**Product**
A flanged stepper motor that drives and centres a size 20 strain-wave reducer, complete with the wave generator and position feedback.

**Who needs it**
Operators of parts-handling robots who run the cells themselves and repair the joints on their own bench.

**Performance**
- Holding torque 0.83 N m; 0.5 N m up to 250 rpm; 1,500 rpm without load
- 24 V; at most 14 W of winding heat at standstill
- Reducer thrust 85 N either way; 54 N side load at the shaft's tip
- Feedback that shows lost steps and one reference a turn, from 5 V and 0.2 A at most

**Limits**
- 120 mm long and 95 mm across, leads aside; 1.3 kg
- Indoors, 0 to 40 °C, IP30; reducer grease stays out of the motor
- A 60 N pull on the motor leads must not reach the winding
- Feedback and wave generator can be changed with hand tools and gauges, without opening the motor

**Must fit**
- Host: four M4 screws on a 77 mm circle, turned 19° from the motor's flat sides
- Circular spline: 70 h7, register 8 mm deep; six M3 screws on a 62 mm circle hold it to the host, heads toward the motor
- Flexible bearing: 35.56 x 49.07 x 7.2 mm, lifted 0.25 mm a side, true to the spline's register within 0.03 mm
- Our 60 mm motor family's face: pilot 36 x 2 mm, four 4.5 mm holes on a 50 mm square, 8 mm shaft standing out 24 mm
- Host's five-phase driver, 0.75 A a phase, five leads; six-way motor plug, nine-way feedback plug

**Business**
- 3,000 a year; basic motor parts may be shared across the family
- Middle-priced industrial component
- We wind, machine and assemble. Regular suppliers cover sheet metal, forgings, castings, mouldings, sintered parts, heat treatment, coatings, electronics and standard parts.

The designer's answer:

**What the reducer does to the shaft**

The wave generator sees 0.83 N m of torque and 85 N of thrust in both directions. The tip may also take 54 N sideways. With bearings centred 4.5 and 48.9 mm behind the mounting face, the front one carries 54 × 72.9 / 44.4 = 89 N. The shaft's weakest loaded section is a 7.6 mm relief groove, up to 25 mm from the tip: 54 × 25 / 43 mm³ = 31 MPa. Tripled for the groove's sharp corners it is 93 MPa, against some 240 MPa that 303 endures in reversed bending. Strength is easy. The hard demands are running true within 0.03 mm, and holding the thrust with no more travel than a bearing's own play.

**One shaft from rotor to wave generator**

A separate spindle for the wave generator would free the motor from the thrust. Two 8 mm bearings and a coupling of about 20 mm would add 36 mm, and a 109 mm unit would exceed the 120 mm limit. An Oldham coupling inside the wave generator is shorter and forgives misalignment, but adds a wearing piece and some play at each reversal. I put a rigid cam directly on the 8 mm shaft and accept tight run-outs.

The cam is C45, which expands like the bearing race that it carries. Its rear boss bears on the front bearing's inner ring. Two M3 set screws on sunk flats take forward thrust: at 0.5 N m each presses with 0.5 / (0.2 × 0.003) = 830 N, so friction holds 2 × 830 × 0.15 = 250 N. Their 2 mm flat ends resist turning on the flats with 2 × 830 × 0.001 = 1.7 N m. The race is pressed on with 0.015 mm of interference, worth about 500 N of grip at a friction of 0.1, or 230 N with the cam at its smallest.

**Thrust both ways, with next to no travel**

Two bearings loaded only by a spring washer are the usual cheap answer. Here 85 N would overcome the washer's 26 N and press it flat, which is 1.7 mm of travel. So the front 6000-2RS bearing is fixed. A brass ring, M28 x 1, clamps its outer ring against a shoulder; 6 N m gives 6 / (0.2 × 0.028) = 1,070 N. The rear bearing slides, and the washer only takes up its play and the length tolerances. The bearings' contact seals keep reducer grease out. They have C3 clearance, since the press fit and the warm stainless shaft use up play.

**Torque from a 35 mm rotor**

The driver fixes five phases. Ten poles stand 36° apart, exactly five tooth pitches of a 50-tooth rotor, so all would line up at once. I shift each pole's teeth by a fifth of a pitch against its neighbour's. Opposite poles match and form one phase, which gives 500 steps of 0.72°.

Two rotor cores, each 11.5 mm long, stand half a pitch apart with an axially magnetised neodymium ring between them. At an estimated 19 kPa of magnetic shear, torque is 2π × 0.0175² × 0.023 × 19,000 = 0.84 N m. This leaves almost no margin. The shaft is stainless 303, because a magnetic one would short the magnet from core to core.

Each coil has 104 turns of 0.29 mm wire and 2.35 Ω, two in series a phase. With four phases carrying current, heat is 4 × 0.75² × 4.7 × 1.33 = 14 W hot.

**Keeping 0.07 mm open**

That torque rests on a radial air gap of 0.07 mm. Each bell therefore centres in the stator's bore by a spigot turned in one chucking with its bearing seat. The bonded stator stack is honed, and both rotor cores are ground on the shaft's centres. With every fit at its limit I estimate the rotor 0.058 mm off centre. It clears, narrowly.

**A cup that centres the spline**

Casting cup and front bell as one would save a joint, but would need its own die and lose the family's mounting face. A separate cup, turned from 6061-T6, sits on the 36 mm pilot. Its 70 mm register takes the spline, and six 7 mm holes clear the spline's screw heads. Since the spline is bolted to the host, the cup's own joint sees only the motor's torque, thrust, side load and weight. Four M3 screws on a 42.5 mm circle, tightened to 1 N m, hold 4 × 1,670 × 0.15 × 0.021 = 21 N m by friction. They sit in a recess behind the wave generator, 1.15 mm clear of it. The motor's four holes on the 50 mm square stay empty: M4 threads for them would reach from 33.4 to 37.4 mm off the axis, and so break into the register's wall at 35 mm.

**Reading the shaft behind the motor**

The length limit leaves 38.5 mm behind the rear bell. A packaged encoder of some 30 mm with its own bearings, plus a 12 mm coupling, doesn't fit. I use an etched 500-line disc on a brass hub, read by a forked optical module; counting edges gives 0.18°. The module's two pegs stand in reamed holes of the rear bell, so they, and not the board's screws, set its place. The fork leaves 0.8 mm on each side of the disc. The hub slides on the shaft, and a gauge centres the disc before the hub is locked, so stack length doesn't matter. A line driver is to send A, B and index with their complements; neither it nor the board's fuse is in the model yet.

**Wires that get pulled**

Coil ends wrap on twenty pins, and a ring-shaped board on those pins joins the phases. The five leads are tied behind a PA6 outlet whose hole is smaller than the tie. Its two lips bear on the bell's wall over about 2 × 1.45 × 10 mm, so 60 N gives 2 MPa. The encoder cable leaves through a rubber outlet that grips its jacket.

**How the pieces are made**

- Bells and encoder cover are die-cast A380, with 1° of draft outside and more on the cores. The bells are machined where they locate, clamp or take a screw. Sharing them across the family carries the dies.
- Some 180,000 stator and 138,000 rotor sheets a year call for progressive dies. Rotor sheets interlock in the die.
- Insulators are moulded in PA6-GF30, one shape for both ends.
- Shaft, cam, cup and disc hub are turned. The cam's oval is milled from its finished bore.

**Assembly and repair**

The front bearing is clamped in its bell, the rotor pressed into it, and the wound stator lowered over the rotor. Outlet, tie and rear bell follow, then four M3 x 50 screws through rear bell and stator into the front bell. The magnet is charged only now, because a live rotor would snatch at the teeth. Encoder, cover, cup, wave generator and plugs come last.

A fitter reaches the encoder after two cover screws, and the wave generator by two set screws that stand ahead of the cup's rim. The motor itself is exchanged whole: its air gap can't be reset on a repair bench.

**Check against the brief**

- Holding torque 0.83 N m: missed; the estimate is 0.84, but down to 0.80 across the gap's tolerance. Before release rotor and stator must be lengthened together, within the limits of size and mass, and wound with fewer turns of thicker wire to stay within 14 W. Length, magnet and winding have to be worked out as one: longer cores spread the magnet's flux, fewer turns take torque back, and the speeds must still be reached on 24 V. Then the torque must be measured.
- 0.5 N m at 250 rpm and 1,500 rpm without load: to be tested.
- 24 V and 14 W: on the limit by calculation, with nothing left for the wire's tolerance, so not assured. The new winding must run lower; heat to be tested.
- Thrust 85 N: met; the weakest hold is 230 N at the flexible bearing's race.
- Side load 54 N: met, at 93 MPa in the notch against 240.
- Feedback: the reader shows lost steps, at 0.18° against 0.72°, and one index a turn; the line driver and the fuse must still be added to the board, and the 0.2 A limit is to be measured.
- Size: met, 109 mm long and 85 mm across.
- Mass: about 1.1 kg estimated against 1.3; to be weighed.
- IP30: met by the motor's housing, with no opening over 2.5 mm; the cup's holes are closed only once the spline is in place. Grease exclusion and 40 °C are to be tested; reader and socket are rated for 105 °C.
- Lead pull: outlet met; the tie's grip is to be tested.
- Centring within 0.03 mm: not assured by tolerances. I expect 0.017 off centre as a rule and 0.042 at the worst, so every unit is clocked, also after a wave generator is changed. One that stands over 0.03 off, which swings the dial by 0.06, gets another cam or cup, and is clocked again.
- Repair: met, with a disc gauge and a dial indicator.
- Host, spline, bearing, motor-face, driver and plug interfaces: met, with 4.5 mm holes on 77 mm, turned 19°; a register 70 H7 x 8 mm; a cam for 35.56 x 7.2 mm, lifted 0.25 mm; pilot 36 x 2 mm, 50 mm square, 8 mm shaft out 24 mm; five leads, six and nine ways.
- Cost: not costed; pieces, dies and hours must be added up before release.

The weak spots are the air gap and the torque. The model doesn't have the longer motor yet: it still has the rotor, stator and 104-turn coils described above.

design.py (build123d, millimetres) builds the pieces and their assembly, and ends with product, the parts list, where each made piece names the folder of its shop programs. Its other words: bodies: what moves as one, the first standing still; joins: how the copies of a body hold; joints: a tree, each at 0 in the pose drawn; flexible: thin and springy; cables: drawn only; order: each copy with the way it comes from, and how far; show: about six seconds of the product at work; stands: false if it is held, hung or bolted down; mounted: what a wall, door or bench holds; part_of: the larger machine; in_place: wound, tied or threaded where it sits; carries: the load of its use; yearly: how many are made in a year; spec: the ratings, loads, sizes and flows of such a product; drives: what moves each axis; tools: tool points with their payload; tolerances: datums, sizes and fits that matter, by piece. Part 1 of 2:

FILE: design.py
"""Five-phase hybrid stepper of the 60 mm frame, with cup flange, wave generator and optical encoder.

Motor frame: z along the shaft toward its tip, z = 0 on the mounting face, leads to -x.
Rear frame: z toward the rear, z = 0 on the rear bell's outer face, leads to +x.
"""
import functools
import math

from build123d import *


EDGE = 0.3  # edge break
LEAD_IN = 0.5  # chamfer at fits
PLAY = 0.02  # a slip fit's clearance, off the shaft
SNUG = 0.008  # the same at a hub that must run true: the middle of g5
FIRM = 0.01  # a spigot's oversize: the middle of k6
POINT = 140  # angle of a drill's point
TAP_DRILL = {2.5: 2.05, 3: 2.5, 4: 3.3}
PITCH = {2.5: 0.45, 3: 0.5, 4: 0.7}
CLEAR_HOLE = {2.5: 2.9, 3: 3.4, 4: 4.5}

# Motor face: the maker's 60 mm standard, pilot 36, four holes on a 50 square
FRAME = 60
FRAME_R = 5
FLANGE_T = 7
MOUNT_SQUARE = 50
PILOT_D = 36
PILOT_H = 2
RELIEF = 10  # corner relief, along each side
RELIEF_R = 3

# End bells
FRONT_L = 12.5
REAR_L = 15
DRAFT = 1
CORE_DRAFT = 3
FLOOR_T = 3
FLOOR_R = 1
ROOM_D = 54  # room for the end turns
BOSS_D = 36  # bearing boss
SPIGOT_H = 1.5  # centres the bell in the stator's bore
SPIGOT_RELIEF = 0.4
RIB_W = 6
RIB_H = 3
RIB_ANGLE = 45
FRONT_SEAT = 0.5  # face to bearing
SEAT_RELIEF_D = 21  # keeps the shoulder off the inner ring
FRONT_HOLE = 14  # passes the cam's boss, and the sleeve that backs the inner ring under the press
REAR_HOLE = 11
TIE_AT = (15.5, 25.5)  # one of four tie screws
TIE_L = 50
TIE_HEAD = (6, 2.4)  # DIN 7985
TIE_SINK_D = 6.5
TIE_SINK = 2.6
TIE_TAP = 9
TIE_DRILL = 10.5
LIGHTEN_D = 3.6  # cored holes in the four lobes without a screw
LIGHTEN_LEFT = 3.5

# Stator but for its outline
SHEET = 0.5
STATOR_SHEETS = 60
STACK_L = STATOR_SHEETS * SHEET
STATOR_W = 59.6  # flush with the drafted bells
ROTOR_D = 35
AIR_GAP = 0.07
BORE_D = ROTOR_D + 2 * AIR_GAP
POLES = 10
PHASES = 5
POLE_STEP = 360 / POLES
POLE_W = 4.8
POLE_TEETH = 4
SHOE_R = 19.3  # axis to the back of a pole shoe
YOKE_R = 25  # axis to the yoke's inner flats
SLOT_R = 0.4
ROTOR_TEETH = 50
TOOTH_STEP = 360 / ROTOR_TEETH
TOOTH_GAP = 1.35
TOOTH_H = 0.9
SHOE_SPAN = 24.4  # degrees over four teeth

# Insulators, coils and connection board
LINER = 1  # steel to coil
LINER_GAP = 0.05
LINER_L = 14.8
LINER_DRAFT = 0.5
LINER_LIP = 5.3  # half the width behind a shoe
CAP_T = 0.8
GUIDE_H = 4.5
LUG_W = 3
LUG_H = 1.5
COIL_BUILD = (2.65, 3.6)  # at the shoe and at the yoke: a lane of 1 stays open for the needle
WIRE_D = 0.29
TERMINAL_AT = (25, 3)  # along a pole, and to each side of it
TERMINAL_W = 0.5  # square wire: only its corners cut into the round seat, and the magnet wire grips them
TERMINAL_L = 5.5
TERMINAL_SEAT = 0.65
TERMINAL_IN = 2.2
TERMINAL_BOSS_D = 2
TERMINAL_BOSS_H = 3.4
TERMINAL_HOLE = 0.9
WRAP_TURNS = 3
WRAP_ROOM = 1.8  # the gap in the guide wall round a wrap
PAD_R = 22.2
LEAD_HOLE = 1
RING_OD = 52.8
RING_ID = 37.2
RING_T = 1
NOTCH_W = 3.4
NOTCH_R = 23.7
TIE_NOTCH_W = 7  # room for the leads' tie
TIE_NOTCH_R = 23.4

# Rotor
CORE_SHEETS = 23
CORE_BORE = 13
CORE_TIGHT = 0.04
KEY_W = 3  # a tongue in each sheet, tight in the shaft's keyway
KEY_H = 1
KEY_R = 0.25
KEYWAY_H = 1.2
TOOTH_OFFSET = TOOTH_STEP / 4  # key to the first gap: the rear core is turned over, and so stands half a tooth from the front one
INTERLOCKS = 4
INTERLOCK_PCD = 23
INTERLOCK_D = 2
INTERLOCK_H = 0.25
INTERLOCK_TIGHT = 0.01
MAGNET_D = 33
MAGNET_BORE = 15.2
MAGNET_T = 2

# Ball bearings 6000-2RS C3. The front one is clamped, and takes the wave generator's thrust both ways; the rear one slides
BEARING_BORE = 10
JOURNAL_D = BEARING_BORE + 0.004  # the middle of k5
BEARING_D = 26
FIXED_SEAT_D = BEARING_D - 0.004  # the middle of K6
BEARING_W = 8
INNER_RING_D = 15.1
OUTER_RING_BORE = 15.7
BEARING_PCD = 18
BEARING_BALL = 4.76
SEAL_T = 1
RETAINER_D = 28  # M28 x 1, tightened to 6 N m
RETAINER_PITCH = 1
RETAINER_L = 4.5
RETAINER_CHAMFER = 0.7
RETAINER_HEX = 17
RETAINER_RELIEF = 0.5  # off the seal and the inner ring
RING_PROUD = 0.5  # the outer ring stands out of its seat, so that the retainer meets nothing else
RUN_OUT_W = 1.5  # the thread's relief
RUN_OUT_H = 0.2
WAVE_OD = 25.6
WAVE_ID = 21.4
WAVE_T = 0.3
WAVE_FREE = 3.18
WAVE_HIGH = 2  # as fitted, 26 N; it takes up 0.6 either way within its rated 40 N, and is no stop
WAVE_INTO = 0.2
SHIM_T = 0.3  # keeps the washer's crests off the aluminium
REAR_SEAT = 2.3  # outer face to the pocket's floor

# Cup flange: takes the circular spline of a size 20 strain-wave reducer, 70 h7, screws on a 62 circle
CUP_D = 85
CUP_L = 13
CUP_BORE = 70
CUP_FLOOR = 5
UNDERCUT_W = 2.5  # at the foot of the bore
UNDERCUT_H = 0.3
RECESS_D = 52
CUP_WEB = 3
RIM_PCD = 77
SPLINE_PCD = 62
SPLINE_HOLES = 6
SPLINE_HOLE_D = 7
SPLINE_ANGLE = 30
CUP_TURN = -19  # against the motor's flats
CUP_SCREW_PCD = 42.5  # behind the wave generator
CUP_SCREW_L = 8

# Wave generator: flexible bearing of a size 20 strain-wave reducer, 35.56 x 49.07
FLEX_BORE = 35.56
FLEX_D = 49.07
FLEX_W = 7.2
FLEX_WALL = 1.3
OVAL = 0.25  # lift a side
THRUST = 85  # newtons either way, at the reducer's peak torque
CAM_TIGHT = 0.015
BALL_D = 4.5
BALLS = 23
BALL_PCD = (FLEX_BORE + FLEX_D) / 2
CAGE_OD = 45.9
CAGE_ID = 39
CAGE_W = 4.8
CAGE_SUNK = 0.1
CAM_FLANGE_D = 40.6
CAM_FLANGE_T = 0.8
HUB_D = 17
HUB_L = 6.2
CAM_BOSS_D = 13  # bears on the front bearing's inner ring
SET_L = 5
ROTOR_TURN = 225  # where the first flat points

# Shaft
SHAFT_D = 8
SHAFT_OUT = 24
TIP_CENTRE = (1.6, 3.35, 3.4)  # DIN 332-A: pilot, mouth, depth
TAIL_CENTRE = (1, 2.12, 2.4)
JOURNAL_SHORT = 0.5  # the front journal ends inside its ring
SEAT_D = CORE_BORE + CORE_TIGHT
COLLAR_D = 15  # the stop of both cores, inside the magnet
COLLAR_L = MAGNET_T + 2 * PLAY  # the magnet lies between two bond lines, and takes none of the press's force
NECK_D = 8
TAIL_D = 5
FLAT = 0.5
FLAT_L = 4
DISC_FLAT_L = 5
GROOVE_W = 1  # wheel reliefs
GROOVE_H = 0.2

# Encoder; heights in the rear frame
POST_D = 6
POST_H = 3.5
POST_PCD = 41
BOARD_ANGLES = (45, 225)
COVER_ANGLES = (135, 315)
SMALL_SCREW_L = 8
BOARD_D = 47
BOARD_T = 1.6
BOARD_HOLE = 3.2  # wide: the reader's pegs locate the board
BOARD_SLOT = 9
BOARD_FLAT = 21
BOARD_NOTCH_D = 11
DISC_D = 25.4
DISC_T = 0.05  # thinner than its etched slits are wide
DISC_Z = 11
DISC_HUB_D = 12
DISC_HUB_L = 6.5
DISC_FLANGE_D = 14
DISC_FLANGE_T = 1
DISC_SET_Z = 4
DISC_SET_L = 4
DISC_TRAVEL = 1.5  # the hub slides so far either way, and is locked where a gauge holds the disc in the middle of the fork
READER = (15, 10.5, 10)
READER_Y = 7.5  # axis to its fork's tips
READER_GAP = 1.7
READER_THROAT = 6
READER_PINS = 5
READER_PITCH = 2
READER_PIN_Y = 16.5
READER_PIN_D = 0.5
READER_PIN_HOLE = 0.8
PEG_AT = (6, 12)  # the reader's two pegs pass the board and stand in reamed holes of the rear bell
PEG_HOLE = 2
PEG_D = PEG_HOLE - 2 * PLAY
PEG_L = 4.5
PEG_BOSS_D = 4.5
PEG_BOSS_R = 0.5
PEG_BOSS_H = 3
PEG_DRILL = 1.9
PEG_DRILLED = 3.6
SOCKET = (4.05, 13.25, 4.25)  # JST GH, eight ways
SOCKET_X = 10  # axis to its back
SOCKET_WAYS = 8
SOCKET_PITCH = 1.25
INNER_PLUG = (5.7, 11.25, 3.2)
INNER_PLUG_IN = 3.2
CATCH = (1.2, 3, 0.4)

# Encoder cover
COVER_D = 54
COVER_L = 27.5
COVER_WALL = 1.8
COVER_END = 2
COVER_R = 0.8
COVER_CORE_DRAFT = 1.9
COVER_SEAT = 3  # under the screws' heads
WELL_D = 5.8
COLUMN_D = 8.8
COLUMN_R = 2
REGISTER_H = 1.5
REGISTER_T = 1.6
REGISTER_PLAY = 0.5

# Outlets, leads and plugs
LEAD_D = 1.5
LEAD_OUT_Z = -7.5
LEAD_OUT_W = 6  # in the wall
LEAD_OUT_HEAD_W = 7
LEAD_OUT_LIP = 1.5  # square, on each side, in a recess of the wall
LEAD_OUT_INSIDE = 26.4  # axis to the lip's back
LEAD_OUT_SHOULDER = 28.3
LEAD_OUT_WALL = 1.1
LEAD_OUT_PLAY = 0.05
LEAD_OUT_HOLE = 4.2
LEAD_OUT_PROUD = 1.4
BUNDLE_R = 1.3  # axis of the bundle to each lead's
LACING = (2.5, 0.9)  # the tie round the five leads: wide, thick
CABLE_D = 5
CABLE_OUT_HOLE = 4.3  # grips the jacket
CABLE_OUT_Z = 10
CABLE_OUT_W = 7.2
CABLE_OUT_PROUD = 5
CABLE_OUT_LIP = 1.4
CABLE_OUT_LIP_T = 1.2
CABLE_COLLAR = 1
CABLE_COLLAR_D = 6.8
CORE_D = 0.8
SLEEVE_D = 6.5
MARKER_END_D = 4.8  # shrunk on the bare leads
MOTOR_PLUG = dict(across=3, high=2, pitch=3.5, length=21)
ENCODER_PLUG = dict(across=3, high=3, pitch=4.14, length=23.7)
PLUG_WALL = 0.7

# Stations along the axis, in the motor frame
STACK_FRONT = -FRONT_L
STACK_REAR = STACK_FRONT - STACK_L
REAR_FACE = STACK_REAR - REAR_L
STACK_MIDDLE = STACK_FRONT - STACK_L / 2
COLLAR_FRONT = STACK_MIDDLE + COLLAR_L / 2
COLLAR_REAR = STACK_MIDDLE - COLLAR_L / 2
FRONT_SHOULDER = -FRONT_SEAT - BEARING_W
SEAT_MOUTH = FRONT_SHOULDER + RING_PROUD
THREAD_END = SEAT_MOUTH - RUN_OUT_W
JOURNAL_START = -FRONT_SEAT - JOURNAL_SHORT
REAR_SHOULDER = REAR_FACE + REAR_SEAT + SHIM_T + WAVE_HIGH + BEARING_W
JOURNAL_END = REAR_SHOULDER - BEARING_W - LEAD_IN
CAM_Z = CUP_L - FLEX_W
CAM_BOSS_L = CAM_Z + FRONT_SEAT
SET_Z = FLEX_W + CAM_FLANGE_T + HUB_L / 2  # from the cam's back
DISC_HUB_Z = REAR_FACE - DISC_Z + DISC_FLANGE_T
NECK_END = DISC_HUB_Z + DISC_TRAVEL
SHAFT_END = DISC_HUB_Z - DISC_HUB_L - DISC_TRAVEL

NOSE_UP = 10.4
UP = (Align.CENTER, Align.CENTER, Align.MIN)
DOWN = (Align.CENTER, Align.CENTER, Align.MAX)


def tan(degrees):
    return math.tan(math.radians(degrees))


def turned(point, degrees):
    c, s = math.cos(math.radians(degrees)), math.sin(math.radians(degrees))
    return (point[0] * c - point[1] * s, point[0] * s + point[1] * c)


def polar(radius, degrees):
    return turned((radius, 0), degrees)


def pattern(point, count, start=0):
    return [turned(point, start + 360 * k / count) for k in range(count)]


def half_section(points):
    """A closed outline of (radius, z), to be revolved about z."""
    with BuildSketch(Plane.XZ) as section:
        Polygon(*points, align=None)
    return section.sketch.face()


def ring_section(bore, outside, z0, z1, edge):
    a, b = bore / 2, outside / 2
    return half_section([(a + edge, z0), (b - edge, z0), (b, z0 + edge), (b, z1 - edge), (b - edge, z1), (a + edge, z1), (a, z1 - edge), (a, z0 + edge)])


def blind_hole(d, depth, drill, drilled):
    """What a drill and the tap or reamer after it take out, from z = 0 down."""
    core = drill / 2
    with BuildPart(mode=Mode.PRIVATE) as hole:
        revolve(half_section([(0, 0), (d / 2, 0), (d / 2, -depth), (core, -depth), (core, -drilled), (0, -drilled - core / tan(POINT / 2))]), Axis.Z)
    return hole.part


def tapped_hole(size, tapped, drilled):
    return blind_hole(size, tapped, TAP_DRILL[size], drilled)


def chamfered_hole(d, depth, edge):
    """A hole from z = 0 down, with a chamfer at its mouth."""
    with BuildPart(mode=Mode.PRIVATE) as hole:
        revolve(half_section([(0, 0), (d / 2 + edge, 0), (d / 2, -edge), (d / 2, -depth), (0, -depth)]), Axis.Z)
    return hole.part


def centre_hole(pilot, mouth, depth):
    """A 60 degree centre with its pilot hole, from z = 0 down."""
    r = pilot / 2
    with BuildPart(mode=Mode.PRIVATE) as hole:
        revolve(half_section([(0, 0), (mouth / 2, 0), (r, (r - mouth / 2) / tan(30)), (r, r / tan(POINT / 2) - depth), (0, -depth)]), Axis.Z)
    return hole.part


TIE_HOLES = pattern(TIE_AT, 4)
SPARE_HOLES = pattern((-TIE_AT[0], TIE_AT[1]), 4)  # the rear bell faces the other way: its screws stand here
MOUNT_HOLES = pattern((MOUNT_SQUARE / 2, MOUNT_SQUARE / 2), 4)
CUP_SCREWS = pattern((CUP_SCREW_PCD / 2, 0), 4, RIB_ANGLE)
CUP_SCREW_HOLES = [turned(p, -CUP_TURN) for p in CUP_SCREWS]
RIM_HOLES = pattern((RIM_PCD / 2, 0), 4)
SPLINE_HOLE_AT = pattern((SPLINE_PCD / 2, 0), SPLINE_HOLES, SPLINE_ANGLE)
BOARD_SCREWS = [polar(POST_PCD / 2, a) for a in BOARD_ANGLES]
COVER_SCREWS = [polar(POST_PCD / 2, a) for a in COVER_ANGLES]
POLE_ANGLES = [POLE_STEP * (k + 0.5) for k in range(POLES)]
TAP_ANGLES = [POLE_STEP + 360 / PHASES * k for k in range(PHASES)]
LUG_ANGLES = POLE_ANGLES[::2]
COIL_ENDS = [(TERMINAL_AT[0], side * TERMINAL_AT[1]) for side in (-1, 1)]
TERMINALS = [turned(end, a) for a in POLE_ANGLES for end in COIL_ENDS]
INTERLOCK_AT = pattern((INTERLOCK_PCD / 2, 0), INTERLOCKS, 180 / INTERLOCKS)
PEGS = [(side * PEG_AT[0], PEG_AT[1]) for side in (-1, 1)]
READER_PIN_AT = [(READER_PITCH * (k - (READER_PINS - 1) / 2), READER_PIN_Y) for k in range(READER_PINS)]


# ---------------------------------------------------------------- cup flange

def make_cup_flange():
    outer, bore, recess, pilot = CUP_D / 2, CUP_BORE / 2, RECESS_D / 2, PILOT_D / 2
    with BuildPart() as cup:
        revolve(half_section([
            (pilot + EDGE, 0), (outer - EDGE, 0), (outer, EDGE), (outer, CUP_L - EDGE), (outer - EDGE, CUP_L),
            (bore + LEAD_IN, CUP_L), (bore, CUP_L - LEAD_IN), (bore, CUP_FLOOR), (recess + EDGE, CUP_FLOOR), (recess, CUP_FLOOR - EDGE),
            (recess, CUP_WEB), (pilot, CUP_WEB), (pilot, EDGE)]), Axis.Z)
        with Locations((0, 0, CUP_FLOOR)):  # undercut for the spline's corner
            Cylinder(bore + UNDERCUT_H, UNDERCUT_W, align=UP, mode=Mode.SUBTRACT)
        with Locations(*[(x, y, CUP_L) for x, y in RIM_HOLES]):  # M4 screws to the host
            add(chamfered_hole(CLEAR_HOLE[4], CUP_L, EDGE), mode=Mode.SUBTRACT)
        with Locations(*[(x, y, CUP_FLOOR) for x, y in SPLINE_HOLE_AT]):  # room for the heads of the spline's screws
            add(chamfered_hole(SPLINE_HOLE_D, CUP_FLOOR, EDGE), mode=Mode.SUBTRACT)
        with Locations(*CUP_SCREW_HOLES):
            Hole(CLEAR_HOLE[3] / 2)
    return cup.part


# ---------------------------------------------------------------- end bells

def frame_outline(width):
    """The square with its four corners relieved."""
    with BuildSketch() as outline:
        Rectangle(width, width - 2 * RELIEF)
        Rectangle(width - 2 * RELIEF, width)
        fillet(outline.vertices(), RELIEF_R)
    return outline.sketch


def bell_room(length):
    """The cored room round the bearing boss: a ring for the end turns, and four pockets between the ribs that carry the tapped holes."""
    rib_top = -FLOOR_T - RIB_H
    lean, flare = (FRONT_L + rib_top) * tan(CORE_DRAFT), (length - FRONT_L) * tan(CORE_DRAFT)
    with BuildPart(mode=Mode.PRIVATE) as room:
        with BuildSketch(Plane.XY.offset(rib_top)) as pockets:
            Circle(ROOM_D / 2 - lean)
            Circle(BOSS_D / 2 + lean, mode=Mode.SUBTRACT)
            with PolarLocations(CUP_SCREW_PCD / 2, 4, RIB_ANGLE):
                Rectangle(ROOM_D - BOSS_D, RIB_W, mode=Mode.SUBTRACT)
            fillet([v for v in pockets.vertices() if abs(v.Y) > RIB_W], 2 * FLOOR_R)
        extrude(amount=RIB_H, taper=CORE_DRAFT)
        fillet(room.edges().group_by(Axis.Z)[-1], FLOOR_R)
        ring = half_section([(BOSS_D / 2 - flare, -length), (ROOM_D / 2 + flare, -length), (ROOM_D / 2 - lean, rib_top), (BOSS_D / 2 + lean, rib_top)])
        revolve(ring.rotate(Axis.Z, RIB_ANGLE), Axis.Z)
    return room.part


def cored_hole(length):
    """Lightens a lobe from the stator face."""
    depth = length - LIGHTEN_LEFT
    with BuildPart(mode=Mode.PRIVATE) as core:
        Cone(LIGHTEN_D / 2, LIGHTEN_D / 2 - depth * tan(CORE_DRAFT), depth, align=UP)
        fillet(core.edges().filter_by(GeomType.CIRCLE).sort_by(Axis.Z)[-1], FLOOR_R)
    return core.part


def bell_shell(length, spare_holes, flange=None):
    """What both bells share as cast: outer face at z = 0, stator face at -length."""
    with BuildPart(mode=Mode.PRIVATE) as shell:
        extrude(frame_outline(FRAME), amount=-length)
        draft(shell.faces() - shell.faces().filter_by(Plane.XY), Plane.XY, -DRAFT)
        if flange:
            add(flange)
        add(bell_room(length), mode=Mode.SUBTRACT)
        with Locations(*[(x, y, -length) for x, y in spare_holes]):
            add(cored_hole(length), mode=Mode.SUBTRACT)
    return shell.part


def spigot_outline(length):
    """(radius, z) from the spigot's end to its root, which lies behind the stator face."""
    r, end = (BORE_D + FIRM) / 2, -length - SPIGOT_H
    return [(r - EDGE, end), (r, end + EDGE), (r, SPIGOT_RELIEF - length)]


def spigot_section(length):
    return half_section([(0, -length - SPIGOT_H), *spigot_outline(length), (0, SPIGOT_RELIEF - length)])


def front_seat_outline():
    """(radius, z) from the mouth of the front bearing's seat to the hole in the pilot."""
    seat, relief = FIXED_SEAT_D / 2, SEAT_RELIEF_D / 2
    return [(seat + EDGE, SEAT_MOUTH), (seat, SEAT_MOUTH + EDGE), (seat, -FRONT_SEAT), (relief, -FRONT_SEAT), (relief, 0), (FRONT_HOLE / 2, 0)]


def rear_seat_outline():
    seat, end = BEARING_D / 2, -REAR_L - SPIGOT_H
    return [(seat + LEAD_IN, end), (seat, end + LEAD_IN), (seat, -REAR_SEAT), (REAR_HOLE / 2, -REAR_SEAT)]


def bore_section(outline):
    """What lies between the axis and an outline of (radius, z)."""
    return half_section([(0, outline[0][1]), *outline, (0, outline[-1][1])])


@functools.cache
def front_bell_body():
    with BuildPart(mode=Mode.PRIVATE) as flange:
        with BuildSketch():
            RectangleRounded(FRAME, FRAME, FRAME_R)
        extrude(amount=-FLANGE_T)
        draft(flange.faces() - flange.faces().filter_by(Plane.XY), Plane.XY, -DRAFT)
    return bell_shell(FRONT_L, SPARE_HOLES, flange.part)


def make_front_bell():
    pilot, thread, end = (PILOT_D + FIRM) / 2, RETAINER_D / 2, -FRONT_L - SPIGOT_H
    with BuildPart() as bell:
        add(front_bell_body())
        with Locations((0, 0, SPIGOT_RELIEF - FRONT_L)):
            Cylinder(BOSS_D / 2 + 1, SPIGOT_H, align=DOWN, mode=Mode.SUBTRACT)
        revolve(spigot_section(FRONT_L), Axis.Z)
        revolve(half_section([(0, 0), (pilot, 0), (pilot, PILOT_H - EDGE), (pilot - EDGE, PILOT_H), (0, PILOT_H)]), Axis.Z)
        revolve(bore_section([*front_seat_outline(), (FRONT_HOLE / 2, PILOT_H)]), Axis.Z, mode=Mode.SUBTRACT)
        revolve(bore_section([(thread + RUN_OUT_H, end), (thread, end + RUN_OUT_H), (thread, THREAD_END)]), Axis.Z, mode=Mode.SUBTRACT)  # the retainer's thread
        with Locations((0, 0, THREAD_END)):
            Cylinder(thread + RUN_OUT_H, RUN_OUT_W, align=UP, mode=Mode.SUBTRACT)
        with Locations(*MOUNT_HOLES):
            Hole(CLEAR_HOLE[4] / 2)
        with Locations(*CUP_SCREWS):
            Hole(3 / 2)
        with Locations(*[Location((x, y, -FRONT_L), (180, 0, 0)) for x, y in TIE_HOLES]):
            add(tapped_hole(3, TIE_TAP, TIE_DRILL), mode=Mode.SUBTRACT)
    return bell.part


def make_retainer():
    """A threaded ring with a hexagon socket; z = 0 clamps the outer ring."""
    outer, relief = RETAINER_D / 2, SEAT_RELIEF_D / 2
    with BuildPart() as retainer:
        revolve(half_section([(0, RETAINER_RELIEF), (relief, RETAINER_RELIEF), (relief, 0), (outer - RETAINER_CHAMFER, 0), (outer, RETAINER_CHAMFER),
                              (outer, RETAINER_L - RETAINER_CHAMFER), (outer - RETAINER_CHAMFER, RETAINER_L), (0, RETAINER_L)]), Axis.Z)
        with BuildSketch():
            RegularPolygon(RETAINER_HEX / 2, 6, major_radius=False)
        extrude(amount=RETAINER_L, mode=Mode.SUBTRACT)
    return retainer.part


LEAD_NOTCH_H = REAR_L + LEAD_OUT_Z + LEAD_OUT_HOLE / 2 + LEAD_OUT_WALL
LEAD_LIP_W = LEAD_OUT_W + 2 * LEAD_OUT_LIP


def strips(*rows):
    """An outline that is symmetric about x, from rows of (from x, to x, width)."""
    with BuildSketch(mode=Mode.PRIVATE) as plan:
        for start, end, width in rows:
            with Locations((start, 0)):
                Rectangle(end - start, width, align=(Align.MIN, Align.CENTER))
    return plan.sketch


def lead_notch():
    """The way of the leads through the wall; the outlet's lip lies behind its two square shoulders."""
    shoulder, play = LEAD_OUT_SHOULDER + LEAD_OUT_PLAY, 2 * LEAD_OUT_PLAY
    with BuildPart(mode=Mode.PRIVATE) as notch:
        with BuildSketch(Plane.XY.offset(-REAR_L)):
            add(strips((LEAD_OUT_INSIDE - 1, shoulder, LEAD_LIP_W + play), (shoulder, FRAME / 2 + 1, LEAD_OUT_W + play)))
        extrude(amount=LEAD_NOTCH_H + play, taper=DRAFT)
    return notch.part


@functools.cache
def rear_bell_body():
    register = COVER_D / 2 - COVER_WALL - REGISTER_PLAY / 2
    with BuildPart(mode=Mode.PRIVATE) as bell:
        add(bell_shell(REAR_L, TIE_HOLES))
        add(lead_notch(), mode=Mode.SUBTRACT)
        with BuildSketch():  # the cover's register, broken at its columns, at the posts and at the outlet
            Circle(register)
            Circle(register - REGISTER_T, mode=Mode.SUBTRACT)
            with PolarLocations(POST_PCD / 2, 4, RIB_ANGLE):
                Rectangle(COLUMN_D + 2 * COLUMN_R, COLUMN_D + 3 * COLUMN_R, mode=Mode.SUBTRACT)
            with Locations((register, 0)):
                Rectangle(4 * REGISTER_T, CABLE_OUT_W + 3 * CABLE_OUT_LIP, mode=Mode.SUBTRACT)
        extrude(amount=REGISTER_H, taper=CORE_DRAFT)
        with BuildSketch():  # posts for the encoder board
            with Locations(*BOARD_SCREWS):
                Circle(POST_D / 2)
        extrude(amount=POST_H, taper=CORE_DRAFT)
        with BuildSketch():  # bosses for the reader's pegs
            with Locations(*PEGS):
                Circle(PEG_BOSS_D / 2)
        extrude(amount=PEG_BOSS_H, taper=CORE_DRAFT)
        fillet(bell.edges(Select.LAST).filter_by(GeomType.CIRCLE).group_by(Axis.Z)[0], PEG_BOSS_R)
    return bell.part


def make_rear_bell():
    with BuildPart() as bell:
        add(rear_bell_body())
        with Locations((0, 0, SPIGOT_RELIEF - REAR_L)):
            Cylinder(BOSS_D / 2 + 1, SPIGOT_H, align=DOWN, mode=Mode.SUBTRACT)
        revolve(spigot_section(REAR_L), Axis.Z)
        revolve(bore_section([*rear_seat_outline(), (REAR_HOLE / 2, 0)]), Axis.Z, mode=Mode.SUBTRACT)
        with Locations(*SPARE_HOLES):
            CounterBoreHole(CLEAR_HOLE[3] / 2, TIE_SINK_D / 2, TIE_SINK)
        with Locations(*BOARD_SCREWS, *COVER_SCREWS):
            Hole(2.5 / 2)
        with Locations(*[(x, y, PEG_BOSS_H) for x, y in PEGS]):
            add(blind_hole(PEG_HOLE, PEG_BOSS_H, PEG_DRILL, PEG_DRILLED), mode=Mode.SUBTRACT)
    return bell.part


# ---------------------------------------------------------------- stator

def tooth_shift(k):
    """Each pole's teeth stand a fifth of a pitch further than its neighbour's; opposite poles form one phase."""
    return (k % PHASES - (PHASES - 1) / 2) * TOOTH_STEP / PHASES


def winding_slot(k):
    """The slot between pole k and the next, from the bore round to the bore."""
    def side(pole, way):
        shoe = tooth_shift(pole) + way * SHOE_SPAN / 2
        points = [polar(ROTOR_D / 2 - 1, shoe), (SHOE_R, SHOE_R * tan(shoe)), (SHOE_R, way * POLE_W / 2), (YOKE_R, way * POLE_W / 2)]
        return [turned(p, POLE_ANGLES[pole % POLES]) for p in points]
    return [*side(k, 1), turned((YOKE_R, YOKE_R * tan(POLE_STEP / 2)), POLE_ANGLES[k]), *side(k + 1, -1)[::-1]]


STATOR_GAPS = [a + tooth_shift(k) + (j - (POLE_TEETH - 2) / 2) * TOOTH_STEP for k, a in enumerate(POLE_ANGLES) for j in range(POLE_TEETH - 1)]


def make_stator_lamination():
    with BuildPart() as sheet:
        with BuildSketch() as plan:
            add(frame_outline(STATOR_W))
            for k in range(POLES):
                with BuildSketch(mode=Mode.SUBTRACT) as slot:
                    Polygon(*winding_slot(k), align=None)
                    fillet([v for v in slot.vertices() if min(math.dist((v.X, v.Y), p) for p in winding_slot(k)[2:7]) < 0.01], SLOT_R)
            Circle(BORE_D / 2, mode=Mode.SUBTRACT)
            with Locations(*[Rot(0, 0, a) * Pos(BORE_D / 2, 0) for a in STATOR_GAPS]):
                SlotOverall(2 * TOOTH_H, TOOTH_GAP, mode=Mode.SUBTRACT)
            with Locations(*TIE_HOLES, *SPARE_HOLES):  # tie screws; the spare four pilot the strip and the stack
                Circle(CLEAR_HOLE[3] / 2, mode=Mode.SUBTRACT)
        extrude(amount=SHEET)
    return sheet.part


def liner_outline():
    """One slot's liner, open toward the bore; the slot's middle lies on +x."""
    def side(gap):
        points = [(SHOE_R + gap, LINER_LIP), (SHOE_R + gap, POLE_W / 2 + gap), (YOKE_R - gap, POLE_W / 2 + gap), (YOKE_R - gap, (YOKE_R - gap) * tan(POLE_STEP / 2))]
        lower = [turned(p, -POLE_STEP / 2) for p in points]
        return lower + [(x, -y) for x, y in lower[-2::-1]]
    with BuildSketch() as outline:
        Polygon(*side(LINER_GAP), *side(LINER)[::-1], align=None)
        fillet([v for v in outline.vertices() if min(math.dist((v.X, v.Y), p) for p in side(LINER_GAP)[1:-1]) < 0.01], SLOT_R)
    return outline.sketch


def make_insulator():
    """z = 0 lies on the stack's end; the liners reach to its middle."""
    shoe, yoke = SHOE_R + LINER_GAP, YOKE_R - LINER_GAP
    wall = LINER - LINER_GAP
    with BuildPart() as insulator:
        with BuildSketch(mode=Mode.PRIVATE) as guides:  # the walls that keep the end turns
            RegularPolygon(yoke, POLES, major_radius=False)
            fillet(guides.vertices(), SLOT_R)
            RegularPolygon(yoke - wall, POLES, major_radius=False, mode=Mode.SUBTRACT)
            with PolarLocations(shoe + wall / 2, POLES, POLE_ANGLES[0]):
                Rectangle(wall, 2 * LINER_LIP)
        with BuildSketch():  # caps over the poles
            add(guides.sketch)
            with PolarLocations((shoe + yoke) / 2, POLES, POLE_ANGLES[0]):
                Rectangle(yoke - shoe - wall, POLE_W + 2 * LINER)
            with Locations(*TERMINALS):
                Circle(TERMINAL_BOSS_D / 2)
        extrude(amount=CAP_T)
        with BuildSketch(Plane.XY.offset(CAP_T)):
            add(guides.sketch)
        extrude(amount=GUIDE_H - CAP_T, taper=DRAFT)
        with BuildSketch(Plane.XY.offset(CAP_T)):  # bosses for the terminal pins
            with Locations(*TERMINALS):
                Circle(TERMINAL_BOSS_D / 2)
        extrude(amount=TERMINAL_BOSS_H - CAP_T, taper=DRAFT)
        with PolarLocations(0, POLES, POLE_ANGLES[0]):
            with Locations(*[(x, y, TERMINAL_BOSS_H) for x, y in COIL_ENDS]):
                Box(2 * TERMINAL_BOSS_D, WRAP_ROOM, GUIDE_H, align=UP, mode=Mode.SUBTRACT)
                Cylinder(TERMINAL_SEAT / 2, TERMINAL_IN, align=DOWN, mode=Mode.SUBTRACT)
        with BuildSketch(Plane.XY.offset(GUIDE_H)):  # lugs locate the connection board
            with PolarLocations(yoke - wall / 2, PHASES, LUG_ANGLES[0]):
                Rectangle(wall - 2 * (GUIDE_H - CAP_T) * tan(DRAFT), LUG_W)
        extrude(amount=LUG_H)
        with BuildSketch():
            with PolarLocations(0, POLES):
                add(liner_outline())
        extrude(amount=-LINER_L, taper=LINER_DRAFT)
    return insulator.part


def make_terminal_pin():
    with BuildPart() as pin:
        Box(TERMINAL_W, TERMINAL_W, TERMINAL_L, align=UP)
        chamfer(pin.edges() - pin.edges().filter_by(Axis.Z), TERMINAL_W / 4)
    return pin.part


def make_coil():
    """Round the pole on +x, about the stack's middle; each end is wrapped round its terminal pin."""
    wide, long = POLE_W + 2 * LINER, STACK_L + 2 * CAP_T
    wrap = TERMINAL_W / math.sqrt(2) + PLAY
    with BuildPart() as coil:
        for x, build in zip((SHOE_R + LINER, YOKE_R - LINER), COIL_BUILD):
            with BuildSketch(Plane.YZ.offset(x)):
                RectangleRounded(wide + 2 * build, long + 2 * build, build)
        loft(ruled=True)
        Box(2 * YOKE_R, wide, long, mode=Mode.SUBTRACT)
        with BuildSketch(Plane.XY.offset(STACK_L / 2 + TERMINAL_BOSS_H)):
            with Locations(*COIL_ENDS):
                Circle(wrap + WIRE_D)
                Rectangle(TERMINAL_BOSS_D, WIRE_D, align=(Align.MAX, Align.CENTER))
                Circle(wrap, mode=Mode.SUBTRACT)
        extrude(amount=WRAP_TURNS * WIRE_D)
    return coil.part


def make_connection_board():
    with BuildPart() as board:
        with BuildSketch():
            Circle(RING_OD / 2)
            Circle(RING_ID / 2, mode=Mode.SUBTRACT)
            with PolarLocations(RING_OD / 2, PHASES, LUG_ANGLES[0]):
                RectangleRounded(RING_OD - 2 * NOTCH_R, NOTCH_W, 0.5, mode=Mode.SUBTRACT)
            with Locations((RING_OD / 2, 0)):
                RectangleRounded(RING_OD - 2 * TIE_NOTCH_R, TIE_NOTCH_W, 1, mode=Mode.SUBTRACT)
            with Locations(*TERMINALS):
                Circle(TERMINAL_HOLE / 2, mode=Mode.SUBTRACT)
            with PolarLocations(PAD_R, PHASES, TAP_ANGLES[0]):
                Circle(LEAD_HOLE / 2, mode=Mode.SUBTRACT)
        extrude(amount=RING_T)
    return board.part


# ---------------------------------------------------------------- rotor

def make_rotor_lamination():
    """Its key lies on +x. Four half-sheared pegs stand on top, and press into the pits of the next sheet."""
    with BuildPart() as sheet:
        with BuildSketch():
            Circle(ROTOR_D / 2)
            Circle(CORE_BORE / 2, mode=Mode.SUBTRACT)
            with Locations((CORE_BORE / 2, 0)):
                RectangleRounded(2 * KEY_H, KEY_W, KEY_R)
            with PolarLocations(ROTOR_D / 2, ROTOR_TEETH, TOOTH_OFFSET):
                SlotOverall(2 * TOOTH_H, TOOTH_GAP, mode=Mode.SUBTRACT)
        extrude(amount=SHEET)
        with Locations(*INTERLOCK_AT):
            Cylinder(INTERLOCK_D / 2, SHEET + INTERLOCK_H, align=UP)
            Cylinder((INTERLOCK_D - INTERLOCK_TIGHT) / 2, INTERLOCK_H, align=UP, mode=Mode.SUBTRACT)
    return sheet.part


def make_magnet():
    with BuildPart() as magnet:
        revolve(ring_section(MAGNET_BORE, MAGNET_D, 0, MAGNET_T, EDGE), Axis.Z)
    return magnet.part


def shaft_outline(grind=0.0):
    """(radius, z) from the tip to the tail, without the wheel reliefs; grind is the stock on the ground seats."""
    tip, journal, seat, tail = (d / 2 + grind for d in (SHAFT_D - SNUG, JOURNAL_D, SEAT_D, TAIL_D - SNUG))
    collar, neck = COLLAR_D / 2, NECK_D / 2
    return [(tip - LEAD_IN, SHAFT_OUT), (tip, SHAFT_OUT - LEAD_IN), (tip, JOURNAL_START), (journal - EDGE, JOURNAL_START), (journal, JOURNAL_START - EDGE),
            (journal, FRONT_SHOULDER), (seat - EDGE, FRONT_SHOULDER), (seat, FRONT_SHOULDER - 2 * EDGE), (seat, COLLAR_FRONT), (collar, COLLAR_FRONT),
            (collar, COLLAR_REAR), (seat, COLLAR_REAR), (seat, REAR_SHOULDER + 2 * EDGE), (seat - EDGE, REAR_SHOULDER), (journal, REAR_SHOULDER),
            (journal, JOURNAL_END + LEAD_IN), (journal - LEAD_IN, JOURNAL_END), (neck, JOURNAL_END),
            (neck, NECK_END + EDGE), (neck - EDGE, NECK_END), (tail, NECK_END), (tail, SHAFT_END + EDGE), (tail - EDGE, SHAFT_END)]


# wheel reliefs, from the tip to the tail: the diameter of the seat, and the lower z of the groove
SHAFT_GROOVES = [(SHAFT_D, JOURNAL_START), (BEARING_BORE, FRONT_SHOULDER), (CORE_BORE, COLLAR_FRONT),
                 (CORE_BORE, COLLAR_REAR - GROOVE_W), (BEARING_BORE, REAR_SHOULDER - GROOVE_W), (TAIL_D, NECK_END - GROOVE_W)]


def make_shaft():
    with BuildPart() as shaft:
        revolve(bore_section(shaft_outline()), Axis.Z)
        for d, z in SHAFT_GROOVES:
            with BuildSketch(Plane.XY.offset(z)):
                Circle(d / 2 + GROOVE_H)
                Circle(d / 2 - GROOVE_H, mode=Mode.SUBTRACT)
            extrude(amount=GROOVE_W, mode=Mode.SUBTRACT)
        with Locations((0, 0, SHAFT_OUT)):
            add(centre_hole(*TIP_CENTRE), mode=Mode.SUBTRACT)
        with Locations(Location((0, 0, SHAFT_END), (180, 0, 0))):
            add(centre_hole(*TAIL_CENTRE), mode=Mode.SUBTRACT)
        with Locations((CORE_BORE / 2 - KEYWAY_H, 0, REAR_SHOULDER)):  # one keyway clocks both cores
            Box(COLLAR_D, KEY_W, FRONT_SHOULDER - REAR_SHOULDER, align=(Align.MIN, Align.CENTER, Align.MIN), mode=Mode.SUBTRACT)
        with Locations((0, 0, CAM_Z + SET_Z)):  # sunk flats for the cam's set screws
            with Locations(Pos(SHAFT_D / 2, 0), Rot(0, 0, 90) * Pos(SHAFT_D / 2, 0)):
                Box(2 * FLAT, SHAFT_D, FLAT_L, mode=Mode.SUBTRACT)
        with Locations((TAIL_D / 2, 0, DISC_HUB_Z - DISC_SET_Z)):
            Box(2 * FLAT, TAIL_D, DISC_FLAT_L, mode=Mode.SUBTRACT)
    return shaft.part


def make_inner_ring():
    with BuildPart() as ring:
        revolve(ring_section(BEARING_BORE, INNER_RING_D, 0, BEARING_W, EDGE), Axis.Z)
        with Locations((0, 0, BEARING_W / 2)):
            Torus(BEARING_PCD / 2, BEARING_BALL / 2 + 0.01, mode=Mode.SUBTRACT)
    return ring.part


def make_outer_ring():
    with BuildPart() as ring:
        revolve(ring_section(OUTER_RING_BORE, BEARING_D, 0, BEARING_W, EDGE), Axis.Z)
        with Locations((0, 0, BEARING_W / 2)):
            Cylinder(SEAT_RELIEF_D / 2, BEARING_W - 2 * SEAL_T, mode=Mode.SUBTRACT)
            Torus(BEARING_PCD / 2, BEARING_BALL / 2)
    return ring.part


def wave_edge(radius):
    wave = (WAVE_HIGH + WAVE_INTO - WAVE_T) / 2
    return Edge.make_spline([(*polar(radius, a), wave + wave * math.cos(math.radians(3 * a))) for a in range(0, 360, 10)], periodic=True)


def make_wave_washer():
    with BuildPart() as washer:
        extrude(Face.make_surface_from_curves(wave_edge(WAVE_ID / 2), wave_edge(WAVE_OD / 2)), amount=WAVE_T, dir=(0, 0, 1))
    return washer.part


def make_shim():
    with BuildPart() as shim:
        Cylinder(WAVE_OD / 2, SHIM_T, align=UP)
        Hole(SEAT_RELIEF_D / 2)
    return shim.part


# ---------------------------------------------------------------- wave generator

OVAL_SHIFT = 2 * OVAL / (2 - math.sqrt(2))  # the oval is four arcs; their centres stand so far off the axis


def oval_arcs(d):
    """Centre, radius and middle angle of each quarter of the oval with this mean diameter; its long axis is y."""
    flat, sharp = d / 2 - OVAL + OVAL_SHIFT, d / 2 + OVAL - OVAL_SHIFT
    return [(polar(OVAL_SHIFT, a) if a % 180 else polar(-OVAL_SHIFT, a), sharp if a % 180 else flat, a) for a in (0, 90, 180, 270)]


def on_oval(d, angle):
    """The oval's point where its outward normal has this angle."""
    (x, y), radius, _ = oval_arcs(d)[round(angle / 90) % 4]
    return (x + polar(radius, angle)[0], y + polar(radius, angle)[1])


def oval(d):
    with BuildSketch() as plan:
        with BuildLine():
            for centre, radius, a in oval_arcs(d):
                CenterArc(centre, radius, a - 45, 90)
        make_face()
    return plan.sketch


def make_cam():
    hub, boss, flange, bore = HUB_D / 2, CAM_BOSS_D / 2, CAM_FLANGE_D / 2, SHAFT_D / 2
    face = FLEX_W + CAM_FLANGE_T
    top = face + HUB_L
    with BuildPart() as cam:
        extrude(oval(FLEX_BORE + CAM_TIGHT), amount=FLEX_W)
        chamfer(cam.edges().group_by(Axis.Z)[0], EDGE)
        revolve(half_section([(0, FLEX_W), (flange, FLEX_W), (flange, face - EDGE), (flange - EDGE, face), (hub, face), (hub, top - EDGE), (hub - EDGE, top), (0, top)]), Axis.Z)
        revolve(bore_section([(boss - EDGE, -CAM_BOSS_L), (boss, EDGE - CAM_BOSS_L), (boss, 0)]), Axis.Z)
        revolve(bore_section([(bore + EDGE, -CAM_BOSS_L), (bore, EDGE - CAM_BOSS_L), (bore, top - EDGE), (bore + EDGE, top)]), Axis.Z, mode=Mode.SUBTRACT)
        with Locations(Location((0, 0, SET_Z), (0, 90, 0)), Location((0, 0, SET_Z), (-90, 0, 0))):
            Cylinder(3 / 2, HUB_D, align=UP, mode=Mode.SUBTRACT)
    return cam.part


def flexible_ring(d):
    """A race of this mean diameter, as the cam bends it."""
    with BuildPart(mode=Mode.PRIVATE) as ring:
        for centre, radius, a in oval_arcs(d):
            out = (*polar(1, a - 45), 0)
            with BuildSketch(Plane((*centre, 0), x_dir=out, z_dir=Vector(out).cross(Vector(0, 0, 1)))):
                with Locations((radius, FLEX_W / 2)):
                    RectangleRounded(FLEX_WALL, FLEX_W, 0.2)
                with Locations((radius + (BALL_PCD - d) / 2, FLEX_W / 2)):
                    Circle(BALL_D / 2 + 0.01, mode=Mode.SUBTRACT)
            revolve(axis=Axis((*centre, 0), (0, 0, 1)), revolution_arc=90)
    return ring.part


def make_flexible_inner_ring():
    with BuildPart() as ring:
        add(flexible_ring(FLEX_BORE + FLEX_WALL))
    return ring.part


def make_flexible_outer_ring():
    with BuildPart() as ring:
        add(flexible_ring(FLEX_D - FLEX_WALL))
    return ring.part


BALL_AT = [on_oval(BALL_PCD, 360 * k / BALLS) for k in range(BALLS)]


def make_cage():
    """A crown: its closed side looks to the front, its fingers stand between the balls."""
    with BuildPart() as cage:
        revolve(ring_section(CAGE_ID, CAGE_OD, FLEX_W - CAGE_W, FLEX_W - CAGE_SUNK, CAGE_SUNK), Axis.Z)
        with Locations(*[Pos(x, y, FLEX_W / 2) * Rot(0, 0, math.degrees(math.atan2(y, x))) * Rot(0, 90, 0) for x, y in BALL_AT]):
            Cylinder(BALL_D / 2 + 0.05, 2 * BALL_D, mode=Mode.SUBTRACT)
    return cage.part


def make_ball():
    with BuildPart() as ball:
        Sphere(BALL_D / 2)
    return ball.part


# ---------------------------------------------------------------- encoder

def make_disc_hub():
    bore, boss, flange = TAIL_D / 2, (DISC_HUB_D - PLAY) / 2, DISC_FLANGE_D / 2
    with BuildPart() as hub:
        revolve(half_section([(bore + EDGE, 0), (flange, 0), (flange, DISC_FLANGE_T), (boss, DISC_FLANGE_T), (boss, DISC_HUB_L - EDGE),
                              (boss - EDGE, DISC_HUB_L), (bore, DISC_HUB_L), (bore, EDGE)]), Axis.Z)
        with Locations(Location((0, 0, DISC_SET_Z), (0, 90, 0))):
            Cylinder(3 / 2, DISC_HUB_D, align=UP, mode=Mode.SUBTRACT)
    return hub.part


def make_code_disc():
    with BuildPart() as disc:  # its 500 slits and the index are etched through
        Cylinder(DISC_D / 2, DISC_T, align=UP)
        Hole(DISC_HUB_D / 2)
    return disc.part

def encoder_board_outline():
    with BuildSketch() as outline:
        Circle(BOARD_D / 2)
        with Locations((0, -BOARD_D / 2)):  # open round the shaft
            SlotCenterToCenter(BOARD_D, BOARD_SLOT, rotation=90, mode=Mode.SUBTRACT)
        with Locations(*[Rot(0, 0, a) * Pos(POST_PCD / 2 + BOARD_NOTCH_D / 2, 0) for a in COVER_ANGLES]):  # round the cover's columns
            SlotCenterToCenter(BOARD_NOTCH_D, BOARD_NOTCH_D, mode=Mode.SUBTRACT)
        with Locations((BOARD_FLAT, 0)):
            Rectangle(BOARD_D, BOARD_D, align=(Align.MIN, Align.CENTER), mode=Mode.SUBTRACT)
    return outline.sketch


def make_encoder_board():
    with BuildPart() as board:
        extrude(encoder_board_outline(), amount=BOARD_T)
        with Locations(*BOARD_SCREWS):
            Hole(BOARD_HOLE / 2)
        with Locations(*READER_PIN_AT):
            Hole(READER_PIN_HOLE / 2)
        with Locations(*PEGS):
            Hole(PEG_HOLE / 2)
    return board.part


def make_reader():
    """Stands on the board; the lamp shines from its upper arm through the disc."""
    with BuildPart() as reader:
        with Locations((0, READER_Y, 0)):
            Box(*READER, align=(Align.CENTER, Align.MIN, Align.MIN))
        chamfer(reader.edges().filter_by(Axis.Z).group_by(Axis.Y)[0], 2)
        with Locations((0, READER_Y, DISC_Z + DISC_T / 2 - POST_H - BOARD_T)):
            Box(2 * READER[0], 2 * READER_THROAT, READER_GAP, mode=Mode.SUBTRACT)
        with Locations(*READER_PIN_AT):
            Cylinder(READER_PIN_D / 2, BOARD_T + 1, align=DOWN)
        with Locations(*PEGS):
            Cylinder(PEG_D / 2, PEG_L, align=DOWN)
        chamfer(reader.edges().group_by(Axis.Z)[0], EDGE)
    return reader.part


def make_socket():
    """Its back at x = 0, its mouth to +x."""
    with BuildPart() as socket:
        Box(*SOCKET, align=(Align.MIN, Align.CENTER, Align.MIN))
        with Locations((SOCKET[0], 0, SOCKET[2] / 2)):
            Box(INNER_PLUG_IN, INNER_PLUG[1] + 0.1, INNER_PLUG[2] + 0.1, align=(Align.MAX, Align.CENTER, Align.CENTER), mode=Mode.SUBTRACT)
            with Locations((0, INNER_PLUG[1] / 2, -1)):  # key
                Box(INNER_PLUG_IN, 1.1, 0.9, align=(Align.MAX, Align.CENTER, Align.CENTER), mode=Mode.SUBTRACT)
        with Locations((SOCKET[0] - INNER_PLUG_IN + CATCH[0], 0, SOCKET[2])):  # window for the plug's catch
            Box(CATCH[0] + 0.1, CATCH[1] + 0.2, SOCKET[2] / 2, align=DOWN, mode=Mode.SUBTRACT)
    return socket.part


def make_inner_plug():
    with BuildPart() as plug:
        Box(*INNER_PLUG, align=(Align.MIN, Align.CENTER, Align.CENTER))
        with Locations((0, INNER_PLUG[1] / 2, -1)):  # key
            Box(INNER_PLUG[0], 1, 0.8, align=(Align.MIN, Align.CENTER, Align.CENTER))
        with BuildSketch(Plane.XZ):  # catch, with its lead-in
            top = INNER_PLUG[2] / 2
            Polygon((CATCH[0] / 2, top), (1.5 * CATCH[0], top), (1.5 * CATCH[0], top + CATCH[2]), align=None)
        extrude(amount=CATCH[1] / 2, both=True)
        with BuildSketch(Plane.YZ.offset(INNER_PLUG[0])):
            with GridLocations(SOCKET_PITCH, 0, SOCKET_WAYS, 1):
                Rectangle(0.9, 1.2)
        extrude(amount=-2, mode=Mode.SUBTRACT)
    return plug.part


def cable_notch(inner, outer, stock=0.0):
    with BuildPart(mode=Mode.PRIVATE) as notch:
        with BuildSketch(Plane.XY.offset(-stock)):
            with Locations((inner, 0)):
                Rectangle(outer - inner, CABLE_OUT_W + 2 * (CABLE_OUT_Z + stock) * tan(DRAFT), align=(Align.MIN, Align.CENTER))
        extrude(amount=stock + CABLE_OUT_Z + CABLE_OUT_W / 2, taper=DRAFT)
    return notch.part


def cover_room(stock=0.0):
    """The inside, round the two columns that grow from the wall."""
    inside, flare = COVER_D / 2 - COVER_WALL, stock * tan(COVER_CORE_DRAFT)
    with BuildPart(mode=Mode.PRIVATE) as room:
        with BuildSketch(Plane.XY.offset(-stock)) as plan:
            Circle(inside + flare)
            with Locations(*[Rot(0, 0, a) * Pos(POST_PCD / 2 + COLUMN_D / 2, 0) for a in COVER_ANGLES]):
                SlotCenterToCenter(COLUMN_D, COLUMN_D - 2 * flare, mode=Mode.SUBTRACT)
            fillet([v for v in plan.vertices() if math.hypot(v.X, v.Y) > inside - 0.1 and abs(v.Y) > 1], COLUMN_R + flare)
        extrude(amount=stock + COVER_L - COVER_END, taper=COVER_CORE_DRAFT)
        fillet(room.edges().group_by(Axis.Z)[-1], COVER_R)
    return room.part


@functools.cache
def cover_body(stock=0.0):
    """As cast, with this stock on its rim."""
    outer = COVER_D / 2
    with BuildPart(mode=Mode.PRIVATE) as cover:
        with Locations((0, 0, -stock)):
            Cone(outer + stock * tan(DRAFT), outer - COVER_L * tan(DRAFT), stock + COVER_L, align=UP)
        fillet(cover.edges().filter_by(GeomType.CIRCLE).sort_by(Axis.Z)[-1], COVER_R)
        add(cover_room(stock), mode=Mode.SUBTRACT)
        with Locations(*[(x, y, COVER_SEAT) for x, y in COVER_SCREWS]):  # wells for the screws, cored from the back
            Cone(WELL_D / 2, WELL_D / 2 + COVER_L * tan(COVER_CORE_DRAFT), COVER_L, align=UP, mode=Mode.SUBTRACT)
        add(cable_notch(outer - 2 * COVER_WALL, outer + 1, stock), mode=Mode.SUBTRACT)
    return cover.part


def make_cover():
    with BuildPart() as cover:
        add(cover_body())
        with Locations(*COVER_SCREWS):
            Hole(CLEAR_HOLE[2.5] / 2)
    return cover.part


# ---------------------------------------------------------------- outlets, in the rear frame, and plugs, each in its own

def lead_outlet_pocket():
    """Cores the outlet's foot."""
    with BuildPart(mode=Mode.PRIVATE) as pocket:
        with BuildSketch(Plane.XY.offset(-REAR_L)):
            add(strips((LEAD_OUT_INSIDE + LEAD_OUT_WALL, FRAME / 2 + LEAD_OUT_PROUD - LEAD_OUT_WALL, LEAD_OUT_W - 2 * LEAD_OUT_WALL)))
        extrude(amount=LEAD_NOTCH_H - LEAD_OUT_HOLE - 2 * LEAD_OUT_WALL, taper=DRAFT)
    return pocket.part


def make_lead_outlet():
    """Stands on the stator's end; the bell's wall comes down between its lip and its head."""
    head = STATOR_W / 2 + LEAD_OUT_PLAY
    with BuildPart() as outlet:
        with BuildSketch(Plane.XY.offset(-REAR_L)):
            add(strips((LEAD_OUT_INSIDE, LEAD_OUT_SHOULDER, LEAD_LIP_W), (LEAD_OUT_SHOULDER, head, LEAD_OUT_W), (head, FRAME / 2 + LEAD_OUT_PROUD, LEAD_OUT_HEAD_W)))
        extrude(amount=LEAD_NOTCH_H, taper=DRAFT)
        add(lead_outlet_pocket(), mode=Mode.SUBTRACT)
        with Locations(Location((FRAME / 2, 0, LEAD_OUT_Z), (0, 90, 0))):
            Hole(LEAD_OUT_HOLE / 2)
    return outlet.part


LEAD_TIE_X = LEAD_OUT_INSIDE + (REAR_L + LEAD_OUT_Z - LEAD_OUT_W / 2) * tan(DRAFT) - LACING[0]


def make_lead_tie():
    """Lacing cord drawn tight round the five leads; it bears on the outlet's back."""
    bundle = 2 * BUNDLE_R + LEAD_D
    with BuildPart() as tie:
        revolve(ring_section(bundle, bundle + 2 * LACING[1], 0, LACING[0], EDGE), Axis.Z)
    return tie.part


CABLE_OUT_INSIDE = COVER_D / 2 - COVER_WALL - 1  # the inner lip's face on the wall
CABLE_OUT_END = COVER_D / 2 + CABLE_OUT_PROUD + CABLE_COLLAR


def make_cable_outlet():
    outside, high = COVER_D / 2, CABLE_OUT_Z + CABLE_OUT_W / 2
    with BuildPart() as outlet:
        with BuildSketch(Plane.YZ.offset(outside)):  # head
            with Locations((0, CABLE_OUT_Z)):
                RectangleRounded(CABLE_OUT_W, CABLE_OUT_W, 1)
        extrude(amount=CABLE_OUT_PROUD)
        add(cable_notch(CABLE_OUT_INSIDE - 1, outside + 1))
        with Locations((CABLE_OUT_INSIDE - CABLE_OUT_LIP_T, 0, 0), (outside - EDGE, 0, 0)):  # lips on both sides of the wall
            Box(CABLE_OUT_LIP_T + EDGE, CABLE_OUT_W + 2 * CABLE_OUT_LIP, high, align=(Align.MIN, Align.CENTER, Align.MIN))
        with BuildSketch(Plane.YZ.offset(outside)):  # collar
            with Locations((0, CABLE_OUT_Z)):
                Circle(CABLE_COLLAR_D / 2)
        extrude(amount=CABLE_OUT_END - outside)
        add(cover_body(), mode=Mode.SUBTRACT)
        with Locations(Location((outside, 0, CABLE_OUT_Z), (0, 90, 0))):
            Hole(CABLE_OUT_HOLE / 2)
    return outlet.part


def plug_size(across, high, pitch, length):
    return length, across * pitch + 2 * PLUG_WALL, high * pitch + 2 * PLUG_WALL


def plug_ways(across, high, pitch, length):
    """(y, z) of each contact."""
    return [(pitch * (i - (across - 1) / 2), PLUG_WALL + pitch * (j + 0.5)) for j in range(high) for i in range(across)]


def plug_housing(across, high, pitch, length):
    """A free-hanging socket housing on z = 0: wires enter at x = 0, its mouth looks to +x."""
    _, wide, tall = plug_size(across, high, pitch, length)
    shroud = 0.45 * length
    with BuildPart(mode=Mode.PRIVATE) as housing:
        Box(length, wide, tall, align=(Align.MIN, Align.CENTER, Align.MIN))
        chamfer(housing.edges().filter_by(Axis.X), EDGE)
        with Locations(*[(0, way * pitch / 2, tall) for way in (-1, 1)]):  # grooves between the columns
            Box(length - shroud, 0.5, 0.6, align=(Align.MIN, Align.CENTER, Align.CENTER), mode=Mode.SUBTRACT)
        with BuildSketch(Plane.YZ):
            with Locations(*plug_ways(across, high, pitch, length)):
                Rectangle(pitch - 0.8, pitch - 0.8)
        extrude(amount=3, mode=Mode.SUBTRACT)
        with Locations((length, 0, tall / 2)):  # mouth
            Box(shroud, wide - 2 * PLUG_WALL, tall - 2 * PLUG_WALL, align=(Align.MAX, Align.CENTER, Align.CENTER), mode=Mode.SUBTRACT)
        with BuildSketch(Plane.YZ.offset(length - shroud)):  # pins
            with Locations(*plug_ways(across, high, pitch, length)):
                Circle(pitch / 6)
        extrude(amount=0.6 * shroud)
        with Locations((length - 1, pitch / 2, tall)):  # window for the mate's latch
            Box(0.7 * shroud, pitch / 2, 3 * PLUG_WALL, align=(Align.MAX, Align.CENTER, Align.CENTER), mode=Mode.SUBTRACT)
        with BuildSketch(Plane.XY.offset(tall / 4)):  # panel ears
            for way in (-1, 1):
                Polygon(*[(2, way * wide / 2), (7, way * wide / 2), (7, way * (wide / 2 + 1.5)), (6, way * (wide / 2 + 1.5))][::way], align=None)
        extrude(amount=tall / 2)
    return housing.part


def make_motor_plug():
    with BuildPart() as plug:
        add(plug_housing(**MOTOR_PLUG))
    return plug.part


def make_encoder_plug():
    length, wide, tall = plug_size(**ENCODER_PLUG)
    with BuildPart() as plug:
        add(plug_housing(**ENCODER_PLUG))
        with Locations((length, -wide / 4, tall)):  # hood over the key
            Box(0.45 * length, wide / 3, 1.5, align=(Align.MAX, Align.CENTER, Align.MIN))
    return plug.part


# ---------------------------------------------------------------- screws

def shank_outline(d, length):
    tip = 0.12 * d
    return [(0, -length), (d / 2 - tip, -length), (d / 2, tip - length), (d / 2, 0)]


def make_pan_screw(d, length, head, high):
    with BuildPart() as screw:
        revolve(half_section([*shank_outline(d, length), (head / 2, 0), (head / 2, 0.45 * high), (0.29 * head, high), (0, high)]), Axis.Z)
        with BuildSketch(Plane.XY.offset(high)):
            Rectangle(0.5 * head, 0.2 * d)
            Rectangle(0.2 * d, 0.5 * head)
        extrude(amount=-0.55 * high, mode=Mode.SUBTRACT)
    return screw.part


def make_tie_screw():
    return make_pan_screw(3, TIE_L, *TIE_HEAD)


def make_small_screw():
    return make_pan_screw(2.5, SMALL_SCREW_L, 5, 2.1)


def make_cup_screw():
    with BuildPart() as screw:
        revolve(half_section([*shank_outline(3, CUP_SCREW_L), (2.85, 0), (2.85, 0.25), (2.6, 0.66), (1.3, 1.65), (0, 1.65)]), Axis.Z)
        with BuildSketch(Plane.XY.offset(1.65)):
            RegularPolygon(1, 6, major_radius=False)
        extrude(amount=-1.1, mode=Mode.SUBTRACT)
    return screw.part


def make_set_screw(length):
    with BuildPart() as screw:
        revolve(half_section([*shank_outline(3, length), (0, 0)]), Axis.Z)
        with BuildSketch():
            RegularPolygon(0.75, 6, major_radius=False)
        extrude(amount=-0.4 * length, mode=Mode.SUBTRACT)
    return screw.part


# ---------------------------------------------------------------- places

MOTOR = Pos(0, 0, CUP_D / 2 * math.cos(math.radians(NOSE_UP))) * Rot(90 - NOSE_UP, 0, 0)
FLIP = Rot(0, 180, 0)
REAR = MOTOR * Pos(0, 0, REAR_FACE) * FLIP
ROTOR = MOTOR * Rot(0, 0, ROTOR_TURN)
